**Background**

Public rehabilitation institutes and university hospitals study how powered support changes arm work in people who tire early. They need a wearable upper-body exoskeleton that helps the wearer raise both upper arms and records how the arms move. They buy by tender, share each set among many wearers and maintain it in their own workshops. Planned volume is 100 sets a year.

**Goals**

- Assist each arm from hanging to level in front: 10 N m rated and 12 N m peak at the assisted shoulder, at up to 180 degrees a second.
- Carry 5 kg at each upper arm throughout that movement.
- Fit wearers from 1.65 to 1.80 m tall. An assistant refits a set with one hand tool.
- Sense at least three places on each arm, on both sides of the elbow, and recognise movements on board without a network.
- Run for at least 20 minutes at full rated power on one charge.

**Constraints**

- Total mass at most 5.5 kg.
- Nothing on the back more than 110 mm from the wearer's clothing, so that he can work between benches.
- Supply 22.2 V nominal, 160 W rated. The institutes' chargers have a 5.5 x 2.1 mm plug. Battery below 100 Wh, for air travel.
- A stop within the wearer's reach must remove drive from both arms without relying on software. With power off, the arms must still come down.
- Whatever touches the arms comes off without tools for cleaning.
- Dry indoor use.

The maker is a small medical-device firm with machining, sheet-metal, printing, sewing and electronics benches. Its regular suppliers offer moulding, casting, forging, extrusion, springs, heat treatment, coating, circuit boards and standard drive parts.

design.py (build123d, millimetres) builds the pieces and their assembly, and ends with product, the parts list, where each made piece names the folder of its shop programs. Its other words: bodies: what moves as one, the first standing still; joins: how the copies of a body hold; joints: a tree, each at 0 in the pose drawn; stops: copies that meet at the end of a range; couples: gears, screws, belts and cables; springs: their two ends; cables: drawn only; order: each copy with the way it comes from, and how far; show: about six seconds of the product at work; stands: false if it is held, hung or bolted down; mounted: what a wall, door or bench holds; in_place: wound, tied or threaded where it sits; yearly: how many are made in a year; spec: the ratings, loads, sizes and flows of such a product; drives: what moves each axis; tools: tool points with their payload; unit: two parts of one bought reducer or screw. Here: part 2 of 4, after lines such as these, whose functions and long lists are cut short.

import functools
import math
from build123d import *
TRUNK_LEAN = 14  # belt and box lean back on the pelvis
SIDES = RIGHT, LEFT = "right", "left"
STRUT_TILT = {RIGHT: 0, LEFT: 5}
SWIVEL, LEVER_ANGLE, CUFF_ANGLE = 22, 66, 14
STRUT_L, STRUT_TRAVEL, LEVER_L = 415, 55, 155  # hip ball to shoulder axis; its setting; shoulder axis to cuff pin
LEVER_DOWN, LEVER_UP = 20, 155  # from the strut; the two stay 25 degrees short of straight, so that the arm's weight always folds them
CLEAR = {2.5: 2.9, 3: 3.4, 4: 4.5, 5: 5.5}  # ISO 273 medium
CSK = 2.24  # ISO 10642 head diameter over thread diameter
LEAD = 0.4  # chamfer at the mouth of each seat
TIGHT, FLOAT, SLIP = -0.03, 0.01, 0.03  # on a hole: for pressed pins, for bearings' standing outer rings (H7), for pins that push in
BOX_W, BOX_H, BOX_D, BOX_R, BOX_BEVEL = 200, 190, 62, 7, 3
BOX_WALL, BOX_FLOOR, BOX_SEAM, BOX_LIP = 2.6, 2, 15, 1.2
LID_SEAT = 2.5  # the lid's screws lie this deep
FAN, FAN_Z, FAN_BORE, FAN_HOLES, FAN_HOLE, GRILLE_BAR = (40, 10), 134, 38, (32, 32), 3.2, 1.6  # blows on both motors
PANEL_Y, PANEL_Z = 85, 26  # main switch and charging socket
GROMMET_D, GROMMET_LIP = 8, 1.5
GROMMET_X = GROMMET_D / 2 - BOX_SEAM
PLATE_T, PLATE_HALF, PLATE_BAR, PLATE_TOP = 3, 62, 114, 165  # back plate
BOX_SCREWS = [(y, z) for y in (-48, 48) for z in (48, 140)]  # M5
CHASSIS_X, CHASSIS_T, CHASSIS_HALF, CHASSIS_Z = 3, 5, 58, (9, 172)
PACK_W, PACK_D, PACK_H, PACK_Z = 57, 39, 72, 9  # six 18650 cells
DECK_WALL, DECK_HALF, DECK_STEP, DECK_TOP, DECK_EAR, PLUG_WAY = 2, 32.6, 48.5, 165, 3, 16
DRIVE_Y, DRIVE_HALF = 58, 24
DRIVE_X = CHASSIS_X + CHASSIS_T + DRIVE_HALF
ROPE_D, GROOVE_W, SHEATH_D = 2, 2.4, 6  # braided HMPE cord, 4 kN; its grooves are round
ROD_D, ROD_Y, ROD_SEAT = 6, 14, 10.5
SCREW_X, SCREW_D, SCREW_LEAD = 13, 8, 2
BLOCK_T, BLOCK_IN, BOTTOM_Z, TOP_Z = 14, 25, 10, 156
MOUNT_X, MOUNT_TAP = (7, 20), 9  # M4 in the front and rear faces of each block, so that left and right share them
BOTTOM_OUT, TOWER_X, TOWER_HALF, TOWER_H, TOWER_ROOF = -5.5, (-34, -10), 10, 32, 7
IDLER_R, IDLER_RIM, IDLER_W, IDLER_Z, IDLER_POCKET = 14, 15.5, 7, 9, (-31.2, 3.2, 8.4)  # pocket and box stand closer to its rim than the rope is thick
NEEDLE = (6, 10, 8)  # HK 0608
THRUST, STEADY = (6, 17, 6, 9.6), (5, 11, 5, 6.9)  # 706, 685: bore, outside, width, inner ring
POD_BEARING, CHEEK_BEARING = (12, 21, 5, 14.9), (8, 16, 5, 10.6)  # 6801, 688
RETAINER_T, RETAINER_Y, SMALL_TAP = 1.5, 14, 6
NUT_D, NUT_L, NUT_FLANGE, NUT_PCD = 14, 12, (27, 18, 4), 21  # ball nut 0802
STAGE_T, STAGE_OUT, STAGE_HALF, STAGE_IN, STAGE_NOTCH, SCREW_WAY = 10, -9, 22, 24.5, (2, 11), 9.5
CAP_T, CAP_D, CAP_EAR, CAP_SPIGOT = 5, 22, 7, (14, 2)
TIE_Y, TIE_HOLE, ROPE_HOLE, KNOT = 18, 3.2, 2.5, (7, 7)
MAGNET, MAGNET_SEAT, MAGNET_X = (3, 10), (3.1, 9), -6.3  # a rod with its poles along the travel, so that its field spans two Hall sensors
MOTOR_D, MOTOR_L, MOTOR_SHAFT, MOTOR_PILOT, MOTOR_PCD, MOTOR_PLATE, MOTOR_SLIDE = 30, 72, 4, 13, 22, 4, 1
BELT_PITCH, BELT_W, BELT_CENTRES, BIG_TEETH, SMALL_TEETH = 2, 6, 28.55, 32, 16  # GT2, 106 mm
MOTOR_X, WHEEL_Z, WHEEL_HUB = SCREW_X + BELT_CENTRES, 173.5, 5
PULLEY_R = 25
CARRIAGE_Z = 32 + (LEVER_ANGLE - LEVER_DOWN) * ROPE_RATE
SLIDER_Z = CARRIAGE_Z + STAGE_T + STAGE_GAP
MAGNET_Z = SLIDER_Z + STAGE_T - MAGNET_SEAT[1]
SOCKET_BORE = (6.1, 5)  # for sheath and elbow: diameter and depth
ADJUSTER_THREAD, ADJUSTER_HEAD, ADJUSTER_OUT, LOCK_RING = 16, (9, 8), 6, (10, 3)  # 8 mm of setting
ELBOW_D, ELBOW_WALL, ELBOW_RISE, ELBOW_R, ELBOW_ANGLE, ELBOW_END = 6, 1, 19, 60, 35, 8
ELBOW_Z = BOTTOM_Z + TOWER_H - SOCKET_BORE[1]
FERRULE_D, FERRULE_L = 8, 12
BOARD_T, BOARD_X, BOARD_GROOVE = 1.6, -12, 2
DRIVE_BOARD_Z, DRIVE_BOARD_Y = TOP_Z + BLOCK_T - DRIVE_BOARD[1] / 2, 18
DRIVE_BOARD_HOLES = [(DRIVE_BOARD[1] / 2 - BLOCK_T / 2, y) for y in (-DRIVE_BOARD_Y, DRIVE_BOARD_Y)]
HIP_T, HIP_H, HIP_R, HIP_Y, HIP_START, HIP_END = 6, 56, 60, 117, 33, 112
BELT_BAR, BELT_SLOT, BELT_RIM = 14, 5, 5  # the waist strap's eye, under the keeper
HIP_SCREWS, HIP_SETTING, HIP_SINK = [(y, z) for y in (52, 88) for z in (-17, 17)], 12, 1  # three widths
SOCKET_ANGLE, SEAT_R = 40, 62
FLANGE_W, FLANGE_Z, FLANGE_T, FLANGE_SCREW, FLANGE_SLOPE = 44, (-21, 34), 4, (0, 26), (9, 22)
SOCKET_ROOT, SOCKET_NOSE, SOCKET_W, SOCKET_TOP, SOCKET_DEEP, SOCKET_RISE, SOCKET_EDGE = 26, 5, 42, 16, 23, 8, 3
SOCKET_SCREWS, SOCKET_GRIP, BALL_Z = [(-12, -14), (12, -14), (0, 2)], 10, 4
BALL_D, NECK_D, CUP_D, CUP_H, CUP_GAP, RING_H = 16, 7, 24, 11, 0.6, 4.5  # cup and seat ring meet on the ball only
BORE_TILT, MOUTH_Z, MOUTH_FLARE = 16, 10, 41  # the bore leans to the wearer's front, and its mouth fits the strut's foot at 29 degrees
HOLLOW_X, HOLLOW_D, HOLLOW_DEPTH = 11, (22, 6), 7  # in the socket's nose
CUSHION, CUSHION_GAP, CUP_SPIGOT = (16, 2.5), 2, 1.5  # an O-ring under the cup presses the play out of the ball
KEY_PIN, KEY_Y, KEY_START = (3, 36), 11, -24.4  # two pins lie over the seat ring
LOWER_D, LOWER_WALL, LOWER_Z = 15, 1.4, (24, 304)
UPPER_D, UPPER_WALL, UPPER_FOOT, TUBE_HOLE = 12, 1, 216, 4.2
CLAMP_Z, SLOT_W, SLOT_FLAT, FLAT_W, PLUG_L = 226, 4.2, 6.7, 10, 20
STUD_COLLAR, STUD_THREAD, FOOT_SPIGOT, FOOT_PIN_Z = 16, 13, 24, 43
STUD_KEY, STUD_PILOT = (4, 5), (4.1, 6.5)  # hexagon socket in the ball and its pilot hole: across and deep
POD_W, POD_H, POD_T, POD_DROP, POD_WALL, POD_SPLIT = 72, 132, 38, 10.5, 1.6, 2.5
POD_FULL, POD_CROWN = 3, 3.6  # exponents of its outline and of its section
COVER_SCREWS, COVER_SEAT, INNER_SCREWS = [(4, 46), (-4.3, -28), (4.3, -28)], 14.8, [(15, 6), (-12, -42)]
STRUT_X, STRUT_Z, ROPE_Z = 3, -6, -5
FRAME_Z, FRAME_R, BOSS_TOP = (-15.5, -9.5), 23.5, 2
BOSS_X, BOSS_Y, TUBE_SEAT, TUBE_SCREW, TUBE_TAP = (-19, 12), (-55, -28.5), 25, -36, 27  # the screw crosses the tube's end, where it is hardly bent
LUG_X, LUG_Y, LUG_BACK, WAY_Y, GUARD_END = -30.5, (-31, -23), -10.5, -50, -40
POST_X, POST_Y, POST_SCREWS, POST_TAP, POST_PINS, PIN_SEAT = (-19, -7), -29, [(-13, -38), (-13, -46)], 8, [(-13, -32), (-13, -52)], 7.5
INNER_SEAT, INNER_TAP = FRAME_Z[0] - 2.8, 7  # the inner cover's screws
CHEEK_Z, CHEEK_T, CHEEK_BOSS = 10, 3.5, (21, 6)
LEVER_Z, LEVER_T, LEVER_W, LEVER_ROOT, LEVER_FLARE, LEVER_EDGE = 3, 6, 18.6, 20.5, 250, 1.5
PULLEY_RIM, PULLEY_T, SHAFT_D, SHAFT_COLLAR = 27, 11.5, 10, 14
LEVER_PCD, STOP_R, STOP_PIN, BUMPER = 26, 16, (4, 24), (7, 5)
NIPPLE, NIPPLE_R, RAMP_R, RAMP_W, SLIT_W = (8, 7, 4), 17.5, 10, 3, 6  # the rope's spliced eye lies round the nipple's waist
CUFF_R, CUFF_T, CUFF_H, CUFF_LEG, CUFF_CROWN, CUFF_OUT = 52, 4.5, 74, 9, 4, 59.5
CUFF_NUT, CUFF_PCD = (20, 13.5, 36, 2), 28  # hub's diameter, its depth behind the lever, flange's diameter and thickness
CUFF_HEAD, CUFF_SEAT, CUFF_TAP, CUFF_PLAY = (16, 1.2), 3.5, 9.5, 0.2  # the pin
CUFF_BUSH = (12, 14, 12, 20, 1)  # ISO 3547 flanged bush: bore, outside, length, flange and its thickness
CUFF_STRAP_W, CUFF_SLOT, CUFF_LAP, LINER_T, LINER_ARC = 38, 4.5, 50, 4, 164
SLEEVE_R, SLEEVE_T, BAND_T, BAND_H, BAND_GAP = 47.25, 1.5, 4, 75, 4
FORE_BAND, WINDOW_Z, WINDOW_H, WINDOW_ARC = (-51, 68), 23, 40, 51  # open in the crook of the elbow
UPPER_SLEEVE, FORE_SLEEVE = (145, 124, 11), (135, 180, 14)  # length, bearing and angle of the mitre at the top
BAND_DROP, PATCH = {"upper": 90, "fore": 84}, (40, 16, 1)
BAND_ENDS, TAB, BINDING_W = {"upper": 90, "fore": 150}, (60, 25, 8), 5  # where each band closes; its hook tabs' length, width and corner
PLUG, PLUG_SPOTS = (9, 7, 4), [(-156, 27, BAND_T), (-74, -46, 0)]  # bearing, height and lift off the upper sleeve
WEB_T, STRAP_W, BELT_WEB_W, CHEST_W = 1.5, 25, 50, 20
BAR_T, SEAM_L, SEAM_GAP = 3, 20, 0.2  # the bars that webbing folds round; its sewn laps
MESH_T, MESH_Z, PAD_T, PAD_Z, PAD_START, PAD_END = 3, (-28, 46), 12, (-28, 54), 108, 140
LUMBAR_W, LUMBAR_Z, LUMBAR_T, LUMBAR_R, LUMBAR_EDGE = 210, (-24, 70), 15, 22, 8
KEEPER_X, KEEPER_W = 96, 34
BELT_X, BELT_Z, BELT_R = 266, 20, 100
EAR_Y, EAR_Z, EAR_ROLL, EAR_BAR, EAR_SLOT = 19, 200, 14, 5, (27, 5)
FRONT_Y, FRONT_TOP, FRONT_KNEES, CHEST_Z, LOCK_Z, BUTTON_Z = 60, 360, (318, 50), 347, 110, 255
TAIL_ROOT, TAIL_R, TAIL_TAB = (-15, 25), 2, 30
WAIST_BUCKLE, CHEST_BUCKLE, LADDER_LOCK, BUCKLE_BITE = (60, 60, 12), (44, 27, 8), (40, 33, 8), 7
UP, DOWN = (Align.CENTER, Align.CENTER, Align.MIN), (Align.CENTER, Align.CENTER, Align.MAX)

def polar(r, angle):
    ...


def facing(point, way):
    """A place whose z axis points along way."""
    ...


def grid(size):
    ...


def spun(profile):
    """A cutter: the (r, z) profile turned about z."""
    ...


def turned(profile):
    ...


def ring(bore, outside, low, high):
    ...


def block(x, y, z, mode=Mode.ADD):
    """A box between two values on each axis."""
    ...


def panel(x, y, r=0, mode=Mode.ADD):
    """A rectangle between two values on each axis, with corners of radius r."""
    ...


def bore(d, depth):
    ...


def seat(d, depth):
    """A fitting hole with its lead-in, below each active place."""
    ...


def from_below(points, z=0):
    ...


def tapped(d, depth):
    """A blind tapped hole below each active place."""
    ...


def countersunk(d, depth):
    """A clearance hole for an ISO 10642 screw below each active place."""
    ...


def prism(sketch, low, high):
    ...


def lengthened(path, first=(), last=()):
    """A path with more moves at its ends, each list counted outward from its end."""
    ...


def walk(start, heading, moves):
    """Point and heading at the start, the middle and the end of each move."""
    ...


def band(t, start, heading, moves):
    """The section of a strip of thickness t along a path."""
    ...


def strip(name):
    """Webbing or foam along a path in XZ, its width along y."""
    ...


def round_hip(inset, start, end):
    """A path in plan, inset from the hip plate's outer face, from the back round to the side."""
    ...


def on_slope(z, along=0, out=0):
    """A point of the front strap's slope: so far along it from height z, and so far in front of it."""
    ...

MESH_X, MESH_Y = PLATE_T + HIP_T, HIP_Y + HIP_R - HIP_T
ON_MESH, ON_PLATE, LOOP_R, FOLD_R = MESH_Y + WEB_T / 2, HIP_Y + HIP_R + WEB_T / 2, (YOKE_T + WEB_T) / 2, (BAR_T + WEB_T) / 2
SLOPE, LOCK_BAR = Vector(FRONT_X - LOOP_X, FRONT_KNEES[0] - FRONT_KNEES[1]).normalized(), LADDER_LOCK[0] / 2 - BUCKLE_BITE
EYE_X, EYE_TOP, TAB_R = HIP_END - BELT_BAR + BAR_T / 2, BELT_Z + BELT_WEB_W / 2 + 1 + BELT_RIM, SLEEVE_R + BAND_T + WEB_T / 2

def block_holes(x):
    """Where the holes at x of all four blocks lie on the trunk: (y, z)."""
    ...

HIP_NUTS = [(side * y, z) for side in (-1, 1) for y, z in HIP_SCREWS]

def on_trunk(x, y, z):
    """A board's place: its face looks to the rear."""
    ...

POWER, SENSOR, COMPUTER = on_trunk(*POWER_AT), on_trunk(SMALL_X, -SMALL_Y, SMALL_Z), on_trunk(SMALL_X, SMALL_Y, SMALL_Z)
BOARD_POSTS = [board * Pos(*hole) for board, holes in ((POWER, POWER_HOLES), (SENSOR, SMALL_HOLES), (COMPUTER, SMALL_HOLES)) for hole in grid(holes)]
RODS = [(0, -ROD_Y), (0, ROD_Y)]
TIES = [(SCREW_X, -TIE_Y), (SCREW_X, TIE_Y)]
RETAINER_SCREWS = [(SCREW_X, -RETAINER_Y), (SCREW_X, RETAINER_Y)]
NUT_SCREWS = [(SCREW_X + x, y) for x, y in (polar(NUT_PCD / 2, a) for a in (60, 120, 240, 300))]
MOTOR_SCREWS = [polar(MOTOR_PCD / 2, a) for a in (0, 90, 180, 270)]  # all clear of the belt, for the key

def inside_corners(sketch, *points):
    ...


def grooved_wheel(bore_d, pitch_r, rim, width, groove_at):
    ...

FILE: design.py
def tip_radius(teeth):
    return teeth * BELT_PITCH / (2 * math.pi) - 0.254


def belt_wheel(teeth, bore_d):
    r = tip_radius(teeth)
    with BuildPart() as wheel:
        Cylinder(6.5, WHEEL_HUB, align=UP)
        with Locations((0, 0, WHEEL_HUB), (0, 0, WHEEL_HUB + BELT_W + 1)):
            Cylinder(r + 1.8, 0.5, align=UP)
        with BuildSketch(Plane.XY.offset(WHEEL_HUB + 0.5)):
            Circle(r)
            with PolarLocations(r - 0.2, teeth):
                Circle(0.55, mode=Mode.SUBTRACT)
        extrude(amount=BELT_W + 0.5)
        Hole(bore_d / 2)
        with Locations(facing((6.5, 0, WHEEL_HUB / 2), (1, 0, 0))):
            bore(3, 6.5)
    return wheel.part


def make_belt():
    def loop(more):
        big, small = tip_radius(BIG_TEETH) + more, tip_radius(SMALL_TEETH) + more
        angle = math.degrees(math.acos((big - small) / BELT_CENTRES))
        (a, b), (c, d) = polar(big, angle), polar(small, angle)
        with BuildSketch() as outline:
            with BuildLine():
                ThreePointArc((a, b), (-big, 0), (a, -b))
                Line((a, -b), (BELT_CENTRES + c, -d))
                ThreePointArc((BELT_CENTRES + c, -d), (BELT_CENTRES + small, 0), (BELT_CENTRES + c, d))
                Line((BELT_CENTRES + c, d), (a, b))
            make_face()
        return outline.sketch

    with BuildPart() as belt:
        extrude(loop(0.65), amount=BELT_W, dir=(0, 0, 1))
        extrude(loop(0.02), amount=BELT_W, dir=(0, 0, 1), mode=Mode.SUBTRACT)
    return belt.part


ADJUSTER = [(2.3, -ADJUSTER_THREAD), (3, 0.7 - ADJUSTER_THREAD), (3, -2), (2.3, -2), (2.3, 0), (ADJUSTER_HEAD[0] / 2, 0), (ADJUSTER_HEAD[0] / 2, ADJUSTER_HEAD[1])]


def make_adjuster():
    top, (d, depth) = ADJUSTER_HEAD[1], SOCKET_BORE
    return turned([(ROPE_HOLE / 2, -ADJUSTER_THREAD), *ADJUSTER, (d / 2 + LEAD, top), (d / 2, top - LEAD), (d / 2, top - depth), (ROPE_HOLE / 2, top - depth)])


ELBOW_PATH, ELBOW_BORE, FERRULE_WEB = ((0, 0), 90, [ELBOW_RISE, (ELBOW_ANGLE, ELBOW_R), ELBOW_END]), ELBOW_D - 2 * ELBOW_WALL, FERRULE_L - 2 * SOCKET_BORE[1]


def bent_tube(outside, inside, more=0):
    rise, bend, end, beyond = [[(p.X, p.Y) for p, _ in stops] for stops in walk(*lengthened(ELBOW_PATH, last=[more]))]
    with BuildPart() as elbow:
        with BuildLine(Plane.XZ):
            Line(rise[0], rise[2])
            ThreePointArc(*bend)
            Line(end[0], beyond[2])
        with BuildSketch():
            Circle(outside / 2)
            Circle(inside / 2, mode=Mode.SUBTRACT)
        sweep()
    return elbow.part


def make_elbow():
    return bent_tube(ELBOW_D, ELBOW_BORE)


def make_elbow_liner():
    """The rope slides on this at 4 MPa; it draws out through the ferrule."""
    return bent_tube(ELBOW_BORE - 0.1, ROPE_HOLE, FERRULE_WEB)


def make_ferrule():
    r, b, near, far = SOCKET_BORE[0] / 2, ELBOW_BORE / 2, SOCKET_BORE[1], SOCKET_BORE[1] + FERRULE_WEB
    return turned([(r, LEAD), (r + LEAD, 0), (FERRULE_D / 2, 0), (FERRULE_D / 2, FERRULE_L), (r + LEAD, FERRULE_L), (r, FERRULE_L - LEAD), (r, far), (b, far), (b, near), (r, near)])


# ================================================================ hip
HIP_SEAT = Pos(PLATE_T + HIP_R, -HIP_Y, 0) * Rot(0, 0, 180 + SOCKET_ANGLE) * Pos(SEAT_R, 0, 0)
ACROSS = Plane.YZ.location  # a flat piece that stands across x
SOCKET = HIP_SEAT * Pos(FLANGE_T + SOCKET_ROOT, 0, BALL_Z)
SOCKET_HOLES = [facing((-SOCKET_ROOT, y, z), (-1, 0, 0)) for y, z in SOCKET_SCREWS]
FLANGE_HOLES = [(y, z + BALL_Z) for y, z in SOCKET_SCREWS]
BORE_AXIS = Vector(*polar(polar(1, BORE_TILT)[1], 180 - SOCKET_ANGLE), polar(1, BORE_TILT)[0])
BORE = Plane(origin=(0, 0, 0), x_dir=(BORE_AXIS.Z, 0, -BORE_AXIS.X), z_dir=BORE_AXIS).location
KEY_SEATS = [BORE * facing((KEY_START, y, RING_H + KEY_PIN[0] / 2), (1, 0, 0)) for y in (-KEY_Y, KEY_Y)]


def flange_outline():
    with BuildSketch() as outline:
        half, (low, high), (tip, drop) = FLANGE_W / 2, FLANGE_Z, FLANGE_SLOPE
        Polygon((-half, low), (half, low), (half, high - drop), (tip, high), (-tip, high), (-half, high - drop), align=None)
        fillet(outline.vertices(), 8)
    return outline.sketch


def make_right_hip_plate():
    section = Pos(0, 0, -HIP_H / 2) * band(HIP_T, *round_hip(HIP_T / 2, HIP_START, HIP_END))
    pad, middle, eye = HIP_SEAT * ACROSS * flange_outline(), -MESH_Y - HIP_T / 2, BELT_WEB_W + 2
    with BuildPart() as plate:
        extrude(section, amount=HIP_H, dir=(0, 0, 1))
        block((KEEPER_X - KEEPER_W / 2, HIP_END), (-MESH_Y, -MESH_Y - HIP_T), (0, EYE_TOP))
        fillet(plate.edges().filter_by(Axis.Y).filter_by(lambda e: e.center().X > HIP_END - 0.01 or e.center().Z > EYE_TOP - 0.01), 4)
        with BuildSketch(Plane.XY.offset(BELT_Z)):  # the waist strap folds round this bar, flush with both faces
            panel((HIP_END - BELT_BAR - BELT_SLOT, HIP_END + 1), (middle - HIP_T, middle + HIP_T))
            with Locations((HIP_END, middle)):
                SlotOverall(2 * BELT_BAR, BAR_T, mode=Mode.SUBTRACT)
        extrude(amount=eye / 2, both=True, mode=Mode.SUBTRACT)
        fillet(plate.edges().filter_by_position(Axis.Y, -HIP_START - 0.01, 0.01 - HIP_START).filter_by(Axis.X), 6)
        extrude(pad, amount=15, dir=polar(1, SOCKET_ANGLE))
        with Locations((PLATE_T + HIP_R, -HIP_Y, 0)):
            Cylinder(HIP_R - HIP_T, 2 * HIP_H, rotation=(0, 0, 45), mode=Mode.SUBTRACT)
        with Locations(HIP_SEAT * ACROSS * Pos(*FLANGE_SCREW)):
            bore(5, 10)  # M4 heat-set insert
        with Locations(*[SOCKET * hole * Pos(0, 0, SOCKET_GRIP) for hole in SOCKET_HOLES]):
            countersunk(4, SOCKET_GRIP)
            Cylinder(CSK * 4 / 2 + 0.1, 5, align=UP, mode=Mode.SUBTRACT)
        with Locations(*[facing((MESH_X - HIP_SINK, k * HIP_SETTING - y, z), (1, 0, 0)) for y, z in HIP_SCREWS for k in (-1, 0, 1)]):
            countersunk(4, HIP_T)
            Cylinder(CSK * 4 / 2 + 0.1, HIP_SINK, align=UP, mode=Mode.SUBTRACT)
    return plate.part


def make_left_hip_plate():
    return mirror(make_right_hip_plate(), Plane.XZ)


def make_socket_flange():
    with BuildPart() as flange:
        extrude(flange_outline(), amount=FLANGE_T)
        with Locations(FLANGE_SCREW, *FLANGE_HOLES):
            Hole(CLEAR[4] / 2)
    return flange.part


def make_right_hip_socket():
    r, cup, floor = SOCKET_W / 2, CUP_D / 2 + 0.15, -CUP_H - CUSHION_GAP
    with BuildPart() as socket:
        with BuildSketch(Plane.XY.offset(SOCKET_TOP)):
            with BuildLine():
                Polyline((SOCKET_NOSE, r), (-SOCKET_ROOT, r), (-SOCKET_ROOT, -r), (SOCKET_NOSE, -r))
                ThreePointArc((SOCKET_NOSE, -r), (SOCKET_NOSE + r, 0), (SOCKET_NOSE, r))
            make_face()
        extrude(amount=SOCKET_TOP + SOCKET_DEEP, dir=(0, 0, -1))
        split(bisect_by=Plane(origin=(-SOCKET_ROOT, 0, 0.01 - SOCKET_DEEP), z_dir=(-SOCKET_RISE, 0, SOCKET_ROOT + SOCKET_NOSE + r)))
        faces = socket.faces().sort_by(Axis.Z)
        fillet([e for face in (faces[0], faces[-1]) for e in face.edges() if e.center().X > 0.1 - SOCKET_ROOT], SOCKET_EDGE)
        with Locations(BORE):
            add(spun([(0, floor), (cup, floor), (cup, MOUTH_Z), (cup + r * math.tan(math.radians(MOUTH_FLARE)), MOUTH_Z + r), (0, MOUTH_Z + r)]), mode=Mode.SUBTRACT)
        with Locations((HOLLOW_X, 0, SOCKET_TOP)):
            Cone(HOLLOW_D[1] / 2, HOLLOW_D[0] / 2, HOLLOW_DEPTH, align=DOWN, mode=Mode.SUBTRACT)
        with Locations(*SOCKET_HOLES):
            bore(5, 8)  # M4 heat-set inserts
        with Locations(*[key * Pos(0, 0, KEY_PIN[1] + 0.2) for key in KEY_SEATS]):
            bore(KEY_PIN[0] + 0.1, KEY_PIN[1] + 4)
    return socket.part


def make_left_hip_socket():
    return mirror(make_right_hip_socket(), Plane.XZ)


SEAT_BALL_R, CUP_HOLE = BALL_D / 2 + 0.01, 7


def make_ball_cup():
    with BuildPart() as cup:
        with Locations((0, 0, -CUP_GAP)):
            Cylinder(CUP_D / 2, CUP_H - CUP_GAP, align=DOWN)
        chamfer(cup.edges().filter_by(GeomType.CIRCLE), LEAD)
        with Locations((0, 0, -CUP_H)):
            Cylinder(CUSHION[0] / 2, CUP_SPIGOT, align=DOWN)
        Sphere(SEAT_BALL_R, mode=Mode.SUBTRACT)
        Hole(CUP_HOLE / 2)
    return cup.part


def make_seat_ring():
    with BuildPart() as keeper:
        Cylinder(CUP_D / 2, RING_H, align=UP)
        chamfer(keeper.edges().filter_by(GeomType.CIRCLE), LEAD)
        Sphere(SEAT_BALL_R, mode=Mode.SUBTRACT)
    return keeper.part


# ================================================================ strut
BALL_FLAT = -7
STUD_END = STUD_COLLAR + STUD_THREAD
STUD = [(3.2, STUD_END), (4, STUD_END - 0.8), (4, STUD_COLLAR + 2.65), (3.1, STUD_COLLAR + 2.65), (3.1, STUD_COLLAR), (5, STUD_COLLAR), (5, 12), (NECK_D / 2 + 1, 12)]


def make_ball_stud():
    r, neck = BALL_D / 2, NECK_D / 2
    throat = math.sqrt((r + 1) ** 2 - (neck + 1) ** 2)
    blend = Vector(neck + 1, throat) * (r / (r + 1))
    with BuildPart() as stud:
        with BuildSketch(Plane.XZ):
            with BuildLine():
                Polyline((math.sqrt(r * r - BALL_FLAT**2), BALL_FLAT), (0, BALL_FLAT), (0, STUD_END), *STUD)
                RadiusArc(STUD[-1], (neck, 11), -1)
                Line((neck, 11), (neck, throat))
                RadiusArc((neck, throat), blend, -1)
                ThreePointArc(blend, (r, 0), (math.sqrt(r * r - BALL_FLAT**2), BALL_FLAT))
            make_face()
        revolve(axis=Axis.Z)
        with BuildSketch(Plane.XY.offset(BALL_FLAT)):
            RegularPolygon(STUD_KEY[0] / 2, 6, major_radius=False)
        extrude(amount=STUD_KEY[1], mode=Mode.SUBTRACT)
        with from_below([(0, 0)], BALL_FLAT):
            bore(*STUD_PILOT)
    return stud.part


FOOT_R, FOOT_TOP = LOWER_D / 2 - LOWER_WALL - 0.05, LOWER_Z[0] + FOOT_SPIGOT
FOOT = [(FOOT_R - 0.5, FOOT_TOP), (FOOT_R, FOOT_TOP - 0.5), (FOOT_R, LOWER_Z[0]), (LOWER_D / 2, LOWER_Z[0]), (LOWER_D / 2, LOWER_Z[0] - 1), (6, STUD_COLLAR)]
FOOT_TAP = STUD_THREAD + 2


def make_foot_plug():
    with BuildPart() as plug:
        add(turned([(0, FOOT_TOP), *FOOT, (0, STUD_COLLAR)]))
        with Locations(facing((0, 0, STUD_COLLAR), (0, 0, -1))):
            tapped(8, FOOT_TAP)
        with Locations(facing((0, 0, FOOT_PIN_Z), (1, 0, 0))):
            Hole((3 + TIGHT) / 2)
    return plug.part


def make_lower_tube():
    """x is outboard. The clamp screw's head bears on the flat beside the slot."""
    with BuildPart() as tube:
        add(turned(ring(LOWER_D - 2 * LOWER_WALL, LOWER_D, *LOWER_Z)))
        for width, start in ((FLAT_W, SLOT_FLAT), (SLOT_W, 0)):
            with BuildSketch(Plane(origin=(start, 0, CLAMP_Z - STRUT_TRAVEL / 2), x_dir=(0, 0, 1), z_dir=(1, 0, 0))):
                SlotCenterToCenter(STRUT_TRAVEL, width)
            extrude(amount=LOWER_D, mode=Mode.SUBTRACT)
        with Locations(facing((0, 0, FOOT_PIN_Z), (1, 0, 0))):
            Hole((3 + SLIP) / 2)
    return tube.part


UPPER_TOP = STRUT_L + BOSS_Y[0] + TUBE_SEAT


def make_upper_tube():
    with BuildPart() as tube:
        add(turned(ring(UPPER_D - 2 * UPPER_WALL, UPPER_D, UPPER_FOOT, UPPER_TOP)))
        with Locations(facing((UPPER_D / 2, 0, CLAMP_Z), (1, 0, 0))):
            bore(CLEAR[4], UPPER_D / 2)
        with Locations(facing((0, 0, STRUT_L + TUBE_SCREW), (0, 1, 0))):
            Hole(TUBE_HOLE / 2)
    return tube.part


PLUG_R = UPPER_D / 2 - UPPER_WALL - 0.05


def make_clamp_plug():
    with BuildPart() as plug:
        Cylinder(PLUG_R, PLUG_L)
        chamfer(plug.edges().filter_by(GeomType.CIRCLE), 0.5)
        with Locations(facing((0, 0, 0), (1, 0, 0))):
            Hole(4 / 2)
    return plug.part


# ================================================================ pod
def pod_outline(inset, z=0):
    a, b = POD_W / 2 - inset, POD_H / 2 - inset
    points = []
    for k in range(32):
        c, s = polar(1, k * 360 / 32)
        r = (abs(c) ** POD_FULL + abs(s) ** POD_FULL) ** (-1 / POD_FULL)
        points.append((a * r * c, b * r * s - POD_DROP, z))
    return Wire([Edge.make_spline(points[16:] + points[:16], periodic=True, parameters=list(range(33)))])


@functools.cache
def pebble(wall=0):
    """The pod's skin, or the room inside it."""
    a, h, rows = POD_W / 2 - wall, POD_T / 2 - wall, []
    for angle in (0, 11, 21, 31, 40, 48, 56, 64, 73):
        c, s = polar(1, angle)
        r = (c**POD_CROWN + s**POD_CROWN) ** (-1 / POD_CROWN)
        rows.append((POD_W / 2 - a * r * c, h * r * s))
    return Solid.make_loft([pod_outline(inset, side * z) for side, some in ((-1, rows[:0:-1]), (1, rows)) for inset, z in some])


COVER_WAYS = [(STRUT_X, STRUT_Z, LOWER_D + 1), (-PULLEY_R, ROPE_Z, SHEATH_D + 1.5)]  # x, z and diameter


def pod_shell(outer):
    """One of the covers, bare: the outer one has tongues that close the ways of strut and cable."""
    with BuildPart() as parting:
        block((-POD_W, POD_W), (-POD_H, POD_H), (POD_SPLIT, POD_T))
        for x, z, d in COVER_WAYS:
            half = d / 2 - (0.3 if outer else 0.1)
            block((x - half, x + half), (-POD_H, WAY_Y), (z, POD_SPLIT))
    with BuildPart() as shell:
        add(pebble())
        add(pebble(POD_WALL), mode=Mode.SUBTRACT)
        add(parting.part, mode=Mode.INTERSECT if outer else Mode.SUBTRACT)
        for x, z, d in COVER_WAYS:
            with Locations(facing((x, WAY_Y, z), (0, 1, 0))):
                bore(d, POD_H / 2)
    return shell.part


@functools.cache
def make_right_outer_cover():
    shell = pod_shell(True)
    with BuildPart() as lip:
        for inset, low, high in ((POD_WALL + 0.25, 0, POD_SPLIT + 0.3), (POD_WALL / 2, POD_SPLIT + 0.3, POD_SPLIT + 2.5)):
            extrude(Face(pod_outline(inset, low), [pod_outline(POD_WALL + 1.3, low)]), amount=high - low, dir=(0, 0, 1))
        block((-POD_W, -18), (-28, POD_H), (-POD_T, POD_T), Mode.INTERSECT)
    with BuildPart() as posts:
        with Locations(*[(x, y, CHEEK_Z + CHEEK_T) for x, y in COVER_SCREWS]):
            Cylinder(3.9, POD_T, align=UP)
        add(pebble(POD_WALL / 2), mode=Mode.INTERSECT)
    with BuildPart() as cover:
        add([shell, lip.part, posts.part])
        with BuildSketch(Plane.XY.offset(POD_SPLIT - 0.01)):  # the lever's slot
            with Locations(Rot(0, 0, LEVER_DOWN - 90), Rot(0, 0, LEVER_UP - 90)):
                panel((0, POD_H), (-LEVER_W / 2 - 3.5, LEVER_W / 2 + 3.5))
            Polygon((0, 0), polar(POD_H, LEVER_DOWN - 90), (POD_H, 0), polar(POD_H, LEVER_UP - 90), align=None)
        extrude(amount=LEVER_Z + LEVER_T + 0.7 - POD_SPLIT, mode=Mode.SUBTRACT)
        with Locations(*[(x, y, POD_T / 2 + 1) for x, y in COVER_SCREWS]):
            bore(5.1, POD_T / 2 + 1 - COVER_SEAT)
            bore(CLEAR[2.5], POD_T / 2 + 1 - CHEEK_Z)
    return cover.part


@functools.cache
def make_right_inner_cover():
    shell = pod_shell(False)
    with BuildPart() as ribs:
        with Locations(*[(x, y, FRAME_Z[0]) for x, y in INNER_SCREWS]):
            Cylinder(4.5, POD_T, align=DOWN)
        with BuildSketch(Plane.XY.offset(ROPE_Z + 4)):  # keeps the rope in its groove, over all of its wrap
            Circle(PULLEY_RIM + 2.2)
            Circle(PULLEY_RIM + 0.6, mode=Mode.SUBTRACT)
            Polygon((0, 0), (-POD_H, 0), (-POD_H, -POD_H), polar(POD_H, GUARD_END), align=None, mode=Mode.SUBTRACT)
        extrude(amount=-POD_T)
        add(pebble(POD_WALL / 2), mode=Mode.INTERSECT)
    with BuildPart() as cover:
        add([shell, ribs.part])
        with Locations(*[facing((x, y, INNER_SEAT), (0, 0, -1)) for x, y in INNER_SCREWS]):
            countersunk(3, FRAME_Z[0] - INNER_SEAT)
            Cylinder(CSK * 3 / 2 + 0.05, 2, align=UP, mode=Mode.SUBTRACT)
    return cover.part


def make_left_outer_cover():
    return mirror(make_right_outer_cover(), Plane.XZ)


def make_left_inner_cover():
    return mirror(make_right_inner_cover(), Plane.XZ)


def frame_outline(disc, lug):
    """The pod frame in plan: the strut's boss."""
    with BuildSketch() as outline:
        panel(BOSS_X, (BOSS_Y[0], 0 if disc else BOSS_Y[1]), 3)
        if disc:
            Circle(FRAME_R)
        if lug:
            Polygon((LUG_X, LUG_Y[0]), (0, LUG_Y[0]), (0, BOSS_Y[1]), (BOSS_X[0] + 9, BOSS_Y[1]), (BOSS_X[0], LUG_Y[1]), (LUG_X, LUG_Y[1]), align=None)
            fillet(inside_corners(outline, *[(LUG_X, y) for y in LUG_Y]), 1.5)
            fillet(inside_corners(outline, (BOSS_X[0], LUG_Y[1]), (BOSS_X[0] + 9, BOSS_Y[1])), 5.5)
        if disc:
            fillet(inside_corners(outline, *[(x, -math.sqrt(FRAME_R**2 - x * x)) for x in BOSS_X]), 5.5)
    return outline.sketch


def post_outline():
    with BuildSketch() as outline:
        panel(POST_X, (BOSS_Y[0], POST_Y), 3)
    return outline.sketch


def stop_slot():
    """The stop pin lies opposite the lever."""
    ends = LEVER_DOWN + 90, (LEVER_DOWN + LEVER_UP) / 2 + 90, LEVER_UP + 90
    with BuildSketch() as slot:
        SlotArc(Edge.make_three_point_arc(*[polar(STOP_R, a) for a in ends]), BUMPER[0] + 0.2)
    return slot.sketch


def make_right_pod_frame():
    with BuildPart() as frame:
        prism(frame_outline(True, False), FRAME_Z[0], LUG_BACK)
        prism(frame_outline(True, True), LUG_BACK, FRAME_Z[1])
        prism(frame_outline(False, True), FRAME_Z[1], BOSS_TOP)
        prism(post_outline(), BOSS_TOP, CHEEK_Z)
        extrude(stop_slot(), amount=POD_T, both=True, mode=Mode.SUBTRACT)
        with Locations((0, 0, FRAME_Z[1])):
            seat(POD_BEARING[1] + FLOAT, POD_BEARING[2])
            bore(POD_BEARING[1] - 2, POD_T)
        with Locations(facing((STRUT_X, BOSS_Y[0], STRUT_Z), (0, -1, 0))):
            seat(UPPER_D + SLIP, TUBE_SEAT)
        with Locations(facing((BOSS_X[1], TUBE_SCREW, STRUT_Z), (1, 0, 0))):
            tapped(4, TUBE_TAP)
            bore(CLEAR[4], BOSS_X[1] - STRUT_X)
        with Locations(facing((-PULLEY_R, LUG_Y[0], ROPE_Z), (0, -1, 0))):
            bore(6, LUG_Y[1] - LUG_Y[0])
        with Locations(*[(x, y, CHEEK_Z) for x, y in POST_SCREWS]):
            tapped(4, POST_TAP)
        with Locations(*[(x, y, CHEEK_Z) for x, y in POST_PINS]):
            seat(3 + TIGHT, PIN_SEAT)
        with Locations(facing((*INNER_SCREWS[0], FRAME_Z[0]), (0, 0, -1))):
            bore(3, FRAME_Z[1] - FRAME_Z[0])
        with Locations(facing((*INNER_SCREWS[1], FRAME_Z[0]), (0, 0, -1))):
            tapped(3, INNER_TAP)
    return frame.part


def make_left_pod_frame():
    return mirror(make_right_pod_frame(), Plane.XZ)


def cheek_outline():
    (tip_x, tip_y), (x, y), r = COVER_SCREWS[0], COVER_SCREWS[2], CHEEK_BOSS[0] / 2 + 1.5
    corners = [(tip_x + 3.6, tip_y + 3.2), (tip_x - 3.6, tip_y + 3.2), (-r, 0), (POST_X[0], POST_Y), (POST_X[0], BOSS_Y[0]), (POST_X[1] + 1, BOSS_Y[0]), (x + 5, y - 3), (r, 0)]
    with BuildSketch() as outline:
        Polygon(*corners, align=None)
        fillet(outline.vertices(), 3.5)
    return outline.sketch


def make_right_cheek():
    with BuildPart() as cheek:
        extrude(cheek_outline(), amount=CHEEK_T, dir=(0, 0, 1))
        Cylinder(CHEEK_BOSS[0] / 2, CHEEK_BOSS[1], align=UP)
        with from_below([(0, 0)]):
            seat(CHEEK_BEARING[1] + FLOAT, CHEEK_BEARING[2])
        with from_below(POST_PINS):
            seat(3 + SLIP, CHEEK_T)
        for d, spots in ((CHEEK_BEARING[1] - 2, [(0, 0)]), (CLEAR[4], POST_SCREWS), (2.5, COVER_SCREWS)):
            with Locations(*spots):
                Hole(d / 2)
    return cheek.part


def make_left_cheek():
    return mirror(make_right_cheek(), Plane.XZ)


PULLEY_Z = LEVER_Z - PULLEY_T
SHAFT_R, JOURNAL_R, TIP_R = SHAFT_D / 2 + 0.015, POD_BEARING[0] / 2, CHEEK_BEARING[0] / 2  # journals k5
SHAFT_ENDS = FRAME_Z[1] - POD_BEARING[2], CHEEK_Z + CHEEK_BEARING[2]
SHAFT = [(JOURNAL_R - 0.4, SHAFT_ENDS[0]), (JOURNAL_R, SHAFT_ENDS[0] + 0.4), (JOURNAL_R, FRAME_Z[1]), (SHAFT_COLLAR / 2, FRAME_Z[1]), (SHAFT_COLLAR / 2, PULLEY_Z), (SHAFT_R, PULLEY_Z),
         (SHAFT_R, CHEEK_Z - 0.5), (SHAFT_R - 0.2, CHEEK_Z), (TIP_R, CHEEK_Z), (TIP_R, SHAFT_ENDS[1] - 0.4), (TIP_R - 0.4, SHAFT_ENDS[1])]
SLIT_DEPTH = ROPE_Z - PULLEY_Z + GROOVE_W / 2
LEVER_SCREWS = [polar(LEVER_PCD / 2, a) for a in (45, 135, 225, 315)]
RAMP_HUB = PULLEY_R - RAMP_R
RAMP_ANGLE = math.degrees(math.acos((RAMP_HUB**2 + NIPPLE_R**2 - RAMP_R**2) / (2 * RAMP_HUB * NIPPLE_R)))  # where the rope leaves its groove
SLIT_ANGLE, SLIT_R = RAMP_ANGLE - 4, PULLEY_R + (SLIT_W - RAMP_W) / 2


def make_shaft():
    return turned([(0, SHAFT_ENDS[0]), *SHAFT, (0, SHAFT_ENDS[1])])


def ramp_arc(side):
    """From the groove to the nipple without a kink; the pulley has one for each hand."""
    return Edge.make_tangent_arc(polar(PULLEY_R, side * RAMP_ANGLE), polar(1, side * (RAMP_ANGLE - 90)), (NIPPLE_R, 0))


def ramp(side):
    with BuildSketch() as slot:
        SlotArc(ramp_arc(side), RAMP_W)
    return slot.sketch


def make_pulley():
    with BuildPart() as pulley:
        add(grooved_wheel(SHAFT_D, PULLEY_R, PULLEY_RIM, PULLEY_T, ROPE_Z - PULLEY_Z))
        with Locations(*LEVER_SCREWS):
            Hole(4 / 2)
        with Locations((-STOP_R, 0)):
            Hole((STOP_PIN[0] + TIGHT) / 2)
        for side in (1, -1):
            extrude(ramp(side), amount=SLIT_DEPTH, dir=(0, 0, 1), mode=Mode.SUBTRACT)
            with BuildSketch(), Locations(Rot(0, 0, side * SLIT_ANGLE) * Pos(SLIT_R + SLIT_W / 2, 0)):  # the rope passes here as its nipple goes in
                SlotCenterToCenter(SLIT_W, SLIT_W)
            extrude(amount=SLIT_DEPTH, mode=Mode.SUBTRACT)
        with from_below([(NIPPLE_R, 0)]):
            seat(NIPPLE[0] + 0.2, NIPPLE[1])
    return pulley.part


def make_rope_nipple():
    d, length, waist = NIPPLE
    with BuildPart() as nipple:
        with BuildSketch(Plane.XZ):
            panel((0, d / 2), (0, length))
            with Locations((d / 2, length / 2)):
                SlotOverall(d - waist, GROOVE_W, mode=Mode.SUBTRACT)
        revolve(axis=Axis.Z)
    return nipple.part


def lever_outline():
    half = LEVER_W / 2
    centre = Vector(math.sqrt((LEVER_FLARE + LEVER_ROOT) ** 2 - (LEVER_FLARE + half) ** 2), LEVER_FLARE + half)
    root = centre.normalized() * LEVER_ROOT
    with BuildSketch() as outline:
        with BuildLine():
            ThreePointArc((root.X, root.Y), (-LEVER_ROOT, 0), (root.X, -root.Y))
            ThreePointArc((LEVER_L, half), (LEVER_L + half, 0), (LEVER_L, -half))
            for side in (1, -1):
                RadiusArc((root.X, side * root.Y), (centre.X, side * half), -side * LEVER_FLARE)
                Line((centre.X, side * half), (LEVER_L, side * half))
        make_face()
    return outline.sketch


LEVER_HOLES = [(SHAFT_D + 0.1, 0), (STOP_PIN[0] + SLIP, -STOP_R)]


def make_lever():
    with BuildPart() as lever:
        extrude(lever_outline(), amount=LEVER_T, dir=(0, 0, 1))
        fillet(lever.faces().sort_by(Axis.Z)[-1].edges(), LEVER_EDGE)
        for d, x in LEVER_HOLES:
            with from_below([(x, 0)]):
                seat(d, LEVER_T)
        with from_below([(LEVER_L, 0)]):
            seat(CUFF_BUSH[0], CUFF_SEAT)
            bore(CLEAR[5], LEVER_T)
        with Locations(*[(x, y, LEVER_T) for x, y in LEVER_SCREWS]):
            countersunk(4, LEVER_T)
    return lever.part


# ================================================================ cuff and sleeve
CUFF_SCREWS = [polar(CUFF_PCD / 2, a) for a in (45, 135, 225, 315)]
CUFF_PIVOT = Plane(origin=(CUFF_OUT, 0, 0), x_dir=(0, 0, 1), z_dir=(1, 0, 0)).location
CUFF_FLOOR = CUFF_NUT[3] - CUFF_NUT[1]


def make_cuff_shell():
    """Its wall thickens toward the pivot, as the bending does."""
    with BuildPart() as shell:
        with BuildSketch():
            for x, r, mode in ((CUFF_CROWN, CUFF_R, Mode.ADD), (0, CUFF_R - CUFF_T, Mode.SUBTRACT)):
                with Locations((x - CUFF_R, 0)):
                    SlotCenterToCenter(2 * CUFF_R, 2 * r, mode=mode)
            panel((-CUFF_LEG, CUFF_OUT), (-CUFF_OUT, CUFF_OUT), mode=Mode.INTERSECT)
        extrude(amount=CUFF_H / 2, both=True)
        fillet(shell.edges().filter_by_position(Axis.X, -CUFF_LEG - 0.01, 0.01 - CUFF_LEG).filter_by(Axis.Y), 7)
        with Locations(CUFF_PIVOT):
            bore(CUFF_NUT[0] + 0.2, CUFF_NUT[1])
            with Locations((0, 0, CUFF_FLOOR)):
                bore(CUFF_NUT[2] + 0.4, CUFF_NUT[1])
            with from_below(CUFF_SCREWS, CUFF_FLOOR):
                bore(4, 5.5)  # M3 heat-set inserts
        with BuildSketch(Plane.XZ):
            panel((0, CUFF_SLOT), (-CUFF_STRAP_W / 2 - 1, CUFF_STRAP_W / 2 + 1), 0.8)  # 38 mm webbing
        extrude(amount=CUFF_OUT, both=True, mode=Mode.SUBTRACT)
    return shell.part


CUFF_NUT_SIDE = [(CUFF_NUT[0] / 2 - LEAD, -CUFF_BUSH[4]), (CUFF_NUT[0] / 2, -CUFF_BUSH[4] - LEAD), (CUFF_NUT[0] / 2, CUFF_FLOOR), (CUFF_NUT[2] / 2, CUFF_FLOOR), (CUFF_NUT[2] / 2, -CUFF_NUT[1])]
HEAD_ROOM = (CUFF_HEAD[0] + 0.5, CUFF_NUT[1] - CUFF_BUSH[2])


def make_cuff_nut():
    """The hub that holds the bush; its flange is screwed to the shell under the liner."""
    with BuildPart() as nut:
        add(turned([(0, -CUFF_BUSH[4]), *CUFF_NUT_SIDE, (0, -CUFF_NUT[1])]))
        with Locations((0, 0, -CUFF_BUSH[4])):
            seat(CUFF_BUSH[1], CUFF_NUT[1])
        with from_below([(0, 0)], -CUFF_NUT[1]):
            bore(*HEAD_ROOM)
        with from_below(CUFF_SCREWS, -CUFF_NUT[1]):
            countersunk(3, CUFF_NUT[3])
    return nut.part


CUFF_JOURNAL, CUFF_NECK = CUFF_BUSH[0] / 2 - 0.015, -CUFF_BUSH[2] - 2 * CUFF_PLAY
CUFF_PIN = [(CUFF_JOURNAL - LEAD, CUFF_SEAT), (CUFF_JOURNAL, CUFF_SEAT - LEAD), (CUFF_JOURNAL, CUFF_NECK), (CUFF_HEAD[0] / 2, CUFF_NECK), (CUFF_HEAD[0] / 2, CUFF_NECK - CUFF_HEAD[1])]


def make_cuff_pin():
    """The screw draws it tight into the lever. It carries the arm's moment: 6 N m with the arm level, 13 N m at the upper stop."""
    with BuildPart() as pin:
        add(turned([(0, CUFF_SEAT), *CUFF_PIN, (0, CUFF_PIN[-1][1])]))
        with Locations((0, 0, CUFF_SEAT)):
            tapped(5, CUFF_TAP)
    return pin.part


def make_cuff_bush():
    bore_d, d, length, flange, t = CUFF_BUSH
    return turned([(bore_d / 2 + 0.01, 0), (flange / 2, 0), (flange / 2, -t), (d / 2, -t), (d / 2, -length), (bore_d / 2 + 0.01, -length)])


def sleeve(length, _, mitre):
    """A tube of stretch cloth below z = 0, mitred at the top."""
    with BuildPart() as tube:
        add(turned(ring(2 * (SLEEVE_R - SLEEVE_T), 2 * SLEEVE_R, -length, SLEEVE_R)))
        split(bisect_by=Plane(Rot(0, -mitre, 0)), keep=Keep.BOTTOM)
    return tube.part


def make_upper_sleeve():
    return sleeve(*UPPER_SLEEVE)


def make_forearm_sleeve():
    return sleeve(*FORE_SLEEVE)


def wrapped(r, t, low, high):
    """Foam or tape round the arm; its ends nearly meet on the x axis."""
    with BuildPart() as wrap:
        with BuildSketch(Plane.XZ.rotated((0, 0, BAND_GAP / 2))):
            panel((r, r + t), (low, high))
        revolve(axis=Axis.Z, revolution_arc=360 - BAND_GAP)
    return wrap.part


def make_sensor_band():
    return wrapped(SLEEVE_R, BAND_T, -BAND_H / 2, BAND_H / 2)

WINDOW_TIP = WINDOW_H / 2 / SLEEVE_R  # the slope of its round ends' sides


def make_forearm_band():
    near, far = SLEEVE_R - 10, SLEEVE_R + 10
    with BuildPart() as wrap:
        add(wrapped(SLEEVE_R, BAND_T, *FORE_BAND))
        with BuildSketch(Plane.XZ.rotated((0, 0, -WINDOW_ARC))):
            panel((near, far), (WINDOW_Z - WINDOW_H / 2, WINDOW_Z + WINDOW_H / 2))
        revolve(axis=Axis.Z, revolution_arc=2 * WINDOW_ARC, mode=Mode.SUBTRACT)
        for side in (1, -1):
            for r in (near, far):
                with BuildSketch(Plane.YZ.rotated((0, 0, side * WINDOW_ARC)).offset(r)), Locations((0, WINDOW_Z)):
                    Ellipse(r * WINDOW_TIP, WINDOW_H / 2 - 0.05)
            loft(mode=Mode.SUBTRACT)
    return wrap.part


def make_band_binding():
    return wrapped(SLEEVE_R + BAND_T, WEB_T, -BINDING_W / 2, BINDING_W / 2)


def make_band_tab():
    return strip("Band tab")


def make_sleeve_socket():
    length, width, t = PLUG
    with BuildPart() as socket:
        block((-length / 2, length / 2), (-width / 2, width / 2), (0, t))
        block((-length / 2, 0), (0.8 - width / 2, width / 2 - 0.8), (0.8, t - 0.8), Mode.SUBTRACT)
    return socket.part


def make_sleeve_plug():
    length, width, t = PLUG
    with BuildPart() as plug:
        block((-length / 2 - 6, -length / 2), (-width / 2, width / 2), (0.4, t - 0.4))
        block((-length / 2, 0), (0.85 - width / 2, width / 2 - 0.85), (0.85, t - 0.85))
    return plug.part


def make_strain_patch():
    length, width, t = PATCH
    r = SLEEVE_R + BAND_T + t / 2
    angle = math.degrees(length / r)
    with BuildPart() as patch:
        extrude(band(t, polar(r, -angle / 2), 90 - angle / 2, [(angle, r)]), amount=width / 2, both=True)
    return patch.part


# ================================================================ belt and harness
def lumbar_outline(more=0):
    with BuildSketch() as outline:
        RectangleRounded(LUMBAR_W + 2 * more, LUMBAR_Z[1] - LUMBAR_Z[0] + 2 * more, LUMBAR_R + more)
    return outline.sketch


def make_lumbar_mesh():
    with BuildPart() as mesh:
        extrude(lumbar_outline(4), amount=MESH_T)
    return mesh.part


def make_lumbar_pad():
    with BuildPart() as pad:
        extrude(lumbar_outline(), amount=LUMBAR_T)
        fillet(pad.faces().sort_by(Axis.Z)[-1].edges(), LUMBAR_EDGE)
    return pad.part


def tail_outline():
    low, high = TAIL_ROOT
    with BuildSketch() as outline:
        with BuildLine():
            ThreePointArc((0, high), (38, 1), (49, -48))
            Line((49, -48), (41, -48))
            ThreePointArc((41, -48), (25, -27), (0, low))
            Line((0, low), (0, high))
        make_face()
    return outline.sketch


def make_belt_tail():
    """A pull tab on the right waist strap's free end, which it keeps from running out of the buckle."""
    tab = Pos(0, TAIL_ROOT[0], 0) * (Plane.XZ * band(WEB_T, (0, WEB_T / 2), 180, [(-90, TAIL_R + WEB_T / 2), TAIL_TAB]))
    with BuildPart() as tail:
        extrude(tail_outline(), amount=WEB_T, dir=(0, 0, 1))
        extrude(tab, amount=TAIL_ROOT[1] - TAIL_ROOT[0], dir=(0, 1, 0))
    return tail.part


def make_cuff_liner():
    return strip("Cuff liner")


def make_cuff_strap():
    return strip("Cuff strap")


def make_hip_mesh():
    return strip("Hip mesh")


def make_hip_pad():
    return strip("Hip pad")


def make_keeper():
    return strip("Keeper")


def make_waist_strap():
    return strip("Waist strap")


def make_back_loop():
    return strip("Back loop")


def make_shoulder_strap():
    return strip("Shoulder strap")


def make_shoulder_pad():
    return strip("Shoulder pad")


def make_front_strap():
    return strip("Front strap")


def make_lower_strap():
    return strip("Lower strap")


def make_chest_strap():
    return strip("Chest strap")


def make_chest_tail():
    return strip("Chest tail")


def strap_ends(size, web):
    """At each end of a buckle the webbing runs in, round a bar, and out again under a lip that grips it."""
    end, half, room = size[0] / 2, web / 2 + 0.5, FOLD_R + WEB_T / 2
    for side in (-1, 1):
        bar = end - BUCKLE_BITE
        block((side * end, side * bar), (-half, half), (-room, room), Mode.SUBTRACT)
        block((side * (end - 3), side * (bar - room - 0.6)), (-half, half), (-size[2], size[2]), Mode.SUBTRACT)
        add(Solid.make_cylinder(BAR_T / 2, 2 * half, Plane((side * bar, -half, 0), z_dir=(0, 1, 0))))


def buckle(size, web):
    """A side-release buckle, shut: x along the strap, y across it."""
    length, width, t = size
    with BuildPart() as body:
        with BuildSketch():
            RectangleRounded(length, width, width / 12)
            with Locations((0, -width * 0.62), (0, width * 0.62)):
                Circle(width * 0.22, mode=Mode.SUBTRACT)
        extrude(amount=t / 2, both=True)
        chamfer([e for k in (0, -1) for e in body.faces().sort_by(Axis.Z)[k].edges()], t / 12)
        block((length / 6, length / 6 + 0.8), (-width, width), (t / 2 - 1, t), Mode.SUBTRACT)
        block((-length / 5, length / 5), (-width, width), (2 - t / 2, t / 2 - 2), Mode.SUBTRACT)
        for y in (-0.36 * width, 0, 0.36 * width):  # prongs and guide
            block((-length / 5, length / 5), (y - width / 14, y + width / 14), (2 - t / 2, t / 2 - 2))
        strap_ends(size, web)
    return body.part


def make_ladder_lock():
    with BuildPart() as lock:
        with BuildSketch():
            RectangleRounded(*LADDER_LOCK[:2], 3)
            Rectangle(10, STRAP_W + 1, mode=Mode.SUBTRACT)
        extrude(amount=LADDER_LOCK[2] / 2, both=True)
        strap_ends(LADDER_LOCK, STRAP_W)
    return lock.part


def make_stop_button():
    with BuildPart() as button:
        add(turned([(0, -3), (16, -3), (16, 4), (14, 6), (7, 6), (7, 8), (11, 8), (11, 10), (7, 12), (0, 12.5)]))
        Box(40, STRAP_W + 1, WEB_T, mode=Mode.SUBTRACT)
    return button.part


# ================================================================ places; the left side is the mirror image of the right
TRUNK = Pos(0, 0, polar(HIP_H / 2, TRUNK_LEAN)[0]) * Rot(0, -TRUNK_LEAN, 0)  # the back plate's lower edge is the lowest point
BALL = (TRUNK * SOCKET).position
IN_PLAN, FLIP, KEYED = Rot(-90, 0, 0), Rot(180, 0, 0), Rot(0, 0, 90)


def sided(side, at):
    if side == RIGHT:
        return at
    plane, flip = Plane(at), lambda v: (v.X, -v.Y, v.Z)
    return Plane(origin=flip(plane.origin), x_dir=flip(plane.x_dir), z_dir=flip(plane.z_dir)).location


def trunk(side):
    return TRUNK


def drive(side):
    return TRUNK * Pos(-DRIVE_X, -DRIVE_Y, 0) * Rot(0, 0, 90)


def hip(side):
    return TRUNK * SOCKET


def hip_bore(side):
    return hip(side) * BORE


def yoke(side):
    return TRUNK * Pos(PLATE_T / 2, -EAR_Y, EAR_Z) * Rot(EAR_ROLL, 0, 0)


def strut(side):
    """x is outboard, y forward, z along the strut."""
    return Pos(BALL) * Rot(0, STRUT_TILT[side], 0) * Rot(0, 0, -90 - SWIVEL)


def pod(side):
    return strut(side) * Pos(-STRUT_Z, -STRUT_X, STRUT_L) * ACROSS


def lever(side):
    return pod(side) * Rot(0, 0, LEVER_ANGLE - 90)


CUFF_FACE = LEVER_Z - CUFF_PLAY


def cuff(side):
    return lever(side) * Pos(LEVER_L, 0, CUFF_FACE - CUFF_OUT) * Rot(0, 0, CUFF_ANGLE + 90 - LEVER_ANGLE) * Plane.ZX.location


def upper_arm(side):
    return cuff(side) * Pos(0, 0, -CUFF_H / 2) * Rot(0, 0, UPPER_SLEEVE[1]) * Rot(0, UPPER_SLEEVE[2], 0)


def forearm(side):
    return upper_arm(side) * Pos(0, 0, -UPPER_SLEEVE[0]) * Rot(0, 0, FORE_SLEEVE[1]) * Rot(0, FORE_SLEEVE[2], 0)


ARM = {"upper": upper_arm, "fore": forearm}


def both(frame, *spots):
    """The places of a piece on the right, then on the left."""
    spots = [s if isinstance(s, Location) else Pos(*s) for s in spots or [Location()]]
    return [sided(side, frame(side) * spot) for side in SIDES for spot in spots]


def one(side, frame, spot=Location()):
    return [sided(side, frame(side) * spot)]


def at_z(points, z, turn=Location()):
    return [Pos(x, y, z) * turn for x, y in points]


def on_front_strap(z, out=0):
    x, z = on_slope(z, 0, out)
    return Plane(origin=(x, -FRONT_Y, z), x_dir=(SLOPE.X, 0, SLOPE.Y), z_dir=(SLOPE.Y, 0, -SLOPE.X)).location


def on_arms(*spots, turn=Location()):
    """Places on both arms' bands: (limb, bearing, height)."""
    return [sided(side, ARM[limb](side) * Pos(0, 0, z - BAND_DROP[limb]) * Rot(0, 0, bearing) * turn) for side in SIDES for limb, bearing, z in spots]


def at_ends(heights):
    return [(limb, BAND_ENDS[limb], z) for limb in ARM for z in heights[limb]]


def plug_place(side, k):
    bearing, z, lift = PLUG_SPOTS[k]
    return upper_arm(side) * Rot(0, 0, bearing) * Pos(SLEEVE_R + lift - 0.2, 0, z - BAND_DROP["upper"]) * ACROSS


FORWARD, REARWARD = (1, 0, 0), (-1, 0, 0)
BLOCK_TOP, ELBOW_TIP = TOP_Z + BLOCK_T, walk(*ELBOW_PATH)[-1][-1]
ELBOW_MOUTH = Pos(-2 * IDLER_R + ELBOW_TIP[0].X, 0, ELBOW_Z + ELBOW_TIP[0].Y) * Rot(0, -ELBOW_ANGLE, 0)
IDLER = Pos(-IDLER_R, 0, BOTTOM_Z + IDLER_Z) * Rot(90, 0, 0)
SIDE_BOARD = Plane(origin=(BOARD_X, 0, DRIVE_BOARD_Z), x_dir=(0, 0, 1), z_dir=(-1, 0, 0)).location
POD_LUG = facing((-PULLEY_R, LUG_Y[0], ROPE_Z), (0, -1, 0))
THRUST_SEATS = [(SCREW_X, 0, BLOCK_TOP - k * THRUST[2]) for k in (2, 1)]
CUFF_HOLES = [CUFF_PIVOT * facing((x, y, CUFF_FLOOR), (0, 0, -1)) for x, y in CUFF_SCREWS]
PLUGS = [sided(side, plug_place(side, k)) for side in SIDES for k in range(len(PLUG_SPOTS))]
FAN_SEAT = on_trunk(-BOX_FLOOR, 0, FAN_Z)
FLANGE = HIP_SEAT * ACROSS
SWITCH, JACK = Plane(origin=(-BOX_D, -PANEL_Y, PANEL_Z), x_dir=(0, 0, 1), z_dir=REARWARD).location, facing((-BOX_D, PANEL_Y, PANEL_Z), REARWARD)
STOP_BUTTON = on_front_strap(BUTTON_Z)

PLACES = {
    "Back plate": [TRUNK * ACROSS],
    "Box base": [TRUNK],
    "Box lid": [TRUNK],
    "Chassis": [TRUNK * Pos(-CHASSIS_X - CHASSIS_T, 0, 0) * ACROSS],
    "Box washer": [TRUNK * facing((PLATE_T, y, z), FORWARD) for y, z in BOX_SCREWS],
    "Box screw": [TRUNK * facing((PLATE_T + 1, y, z), FORWARD) for y, z in BOX_SCREWS],
    "Lid screw": [TRUNK * facing((LID_SEAT - BOX_D, y, z), REARWARD) for y, z in block_holes(MOUNT_X[0])],
    "Battery": [TRUNK * Pos(-BOX_FLOOR - PACK_D / 2, 0, PACK_Z)],
    "Deck": [TRUNK],
    "Deck screw": [TRUNK * facing((-DRIVE_X - DRIVE_HALF - DECK_EAR, y, z), REARWARD) for y, z in block_holes(MOUNT_X[1])],
    "Power board": [TRUNK * POWER],
    "Sensor board": [TRUNK * SENSOR],
    "Computer": [TRUNK * COMPUTER],
    "Board screw": [TRUNK * post * Pos(0, 0, BOARD_T) for post in BOARD_POSTS],
    "Main switch": [TRUNK * SWITCH],
    "Charging socket": [TRUNK * JACK],
    "Socket nut": [TRUNK * JACK * Pos(0, 0, -BOX_FLOOR - 2)],
    "Fan": [TRUNK * FAN_SEAT],
    "Fan screw": [TRUNK * FAN_SEAT * Pos(x, y, -BOX_FLOOR) * FLIP for x, y in grid(FAN_HOLES)],
    "Grommet": [TRUNK * Pos(GROMMET_X, 0, BOX_H)],
    "Cable tie": [TRUNK * Pos(GROMMET_X, 0, BOX_H - BOX_WALL - GROMMET_LIP)],
    # drives
    "Bottom block": both(drive, (0, 0, BOTTOM_Z)),
    "Top block": both(drive, (0, 0, TOP_Z)),
    "Block screw": both(drive, *[facing((x, -DRIVE_HALF - CHASSIS_T, z + BLOCK_T / 2), (0, -1, 0)) for x in MOUNT_X for z in (BOTTOM_Z, TOP_Z)]),
    "Guide rod": both(drive, *at_z(RODS, BOTTOM_Z + BLOCK_T - ROD_SEAT)),
    "Idler": both(drive, IDLER * Pos(0, 0, -IDLER_W / 2)),
    "Idler bearing": both(drive, IDLER * Pos(0, 0, -NEEDLE[2] / 2)),
    "Idler pin": both(drive, IDLER * Pos(0, 0, -TOWER_HALF)),
    "Steady outer ring": both(drive, (SCREW_X, 0, BOTTOM_Z + BLOCK_T - STEADY[2])),
    "Steady inner ring": both(drive, (SCREW_X, 0, BOTTOM_Z + BLOCK_T - STEADY[2])),
    "Thrust outer ring": both(drive, *THRUST_SEATS),
    "Thrust inner ring": both(drive, *THRUST_SEATS),
    "Lock nut": both(drive, (SCREW_X, 0, BLOCK_TOP)),
    "Retainer": both(drive, (SCREW_X, 0, BLOCK_TOP)),
    "Retainer screw": both(drive, *at_z(RETAINER_SCREWS, BLOCK_TOP + RETAINER_T)),
    "Ball screw": both(drive, Pos(SCREW_X, 0, 0) * KEYED),
    "Ball nut": both(drive, (SCREW_X, 0, CARRIAGE_Z)),
    "Nut screw": both(drive, *at_z(NUT_SCREWS, CARRIAGE_Z - NUT_FLANGE[2], FLIP)),
    "Carriage": both(drive, (0, 0, CARRIAGE_Z)),
    "Carriage bush": both(drive, *at_z(RODS, CARRIAGE_Z)),
    "Spring cap": both(drive, (SCREW_X, 0, SLIDER_Z - CAP_T)),
    "Slider": both(drive, (0, 0, SLIDER_Z)),
    "Guide bush": both(drive, *at_z(RODS, SLIDER_Z + STAGE_T)),
    "Series spring": both(drive, (SCREW_X, 0, CARRIAGE_Z + STAGE_T)),
    "Take-up spring": both(drive, *at_z(RODS, CARRIAGE_Z + STAGE_T)),
    "Tie screw": both(drive, *at_z(TIES, CARRIAGE_Z, FLIP)),
    "Magnet": both(drive, (MAGNET_X, 0, MAGNET_Z)),
    "Motor stator": both(drive, (MOTOR_X, 0, BLOCK_TOP - MOTOR_PLATE)),
    "Motor rotor": both(drive, Pos(MOTOR_X, 0, BLOCK_TOP - MOTOR_PLATE) * KEYED),
    "Motor screw": both(drive, *[(MOTOR_X + x, y, BLOCK_TOP) for x, y in MOTOR_SCREWS]),
    "Screw wheel": both(drive, Pos(SCREW_X, 0, WHEEL_Z) * KEYED),
    "Motor wheel": both(drive, Pos(MOTOR_X, 0, WHEEL_Z) * KEYED),
    "Wheel set screw": both(drive, *[facing((x, flat + 4, WHEEL_Z + WHEEL_HUB / 2), (0, 1, 0)) for x, flat in ((SCREW_X, 2), (MOTOR_X, MOTOR_SHAFT / 2 - 0.5))]),
    "Belt": both(drive, (SCREW_X, 0, WHEEL_Z + WHEEL_HUB + 0.75)),
    "Drive board": both(drive, SIDE_BOARD),
    "Drive board screw": both(drive, *[SIDE_BOARD * Pos(x, y, BOARD_T) for x, y in DRIVE_BOARD_HOLES]),
    "Elbow": both(drive, (-2 * IDLER_R, 0, ELBOW_Z)),
    "Elbow liner": both(drive, (-2 * IDLER_R, 0, ELBOW_Z)),
    "Ferrule": both(drive, ELBOW_MOUTH * Pos(0, 0, -SOCKET_BORE[1])),
    # hips
    "Right hip plate": [TRUNK],
    "Left hip plate": [TRUNK],
    "Hip nut": [TRUNK * facing((0, y, z), REARWARD) for y, z in HIP_NUTS],
    "Hip screw": both(trunk, *[facing((MESH_X - HIP_SINK, -y, z), FORWARD) for y, z in HIP_SCREWS]),
    "Hip insert": both(trunk, FLANGE * Pos(*FLANGE_SCREW)),
    "Socket flange": [at * Rot(0, 0, 180 * k) for k, at in enumerate(both(trunk, FLANGE))],
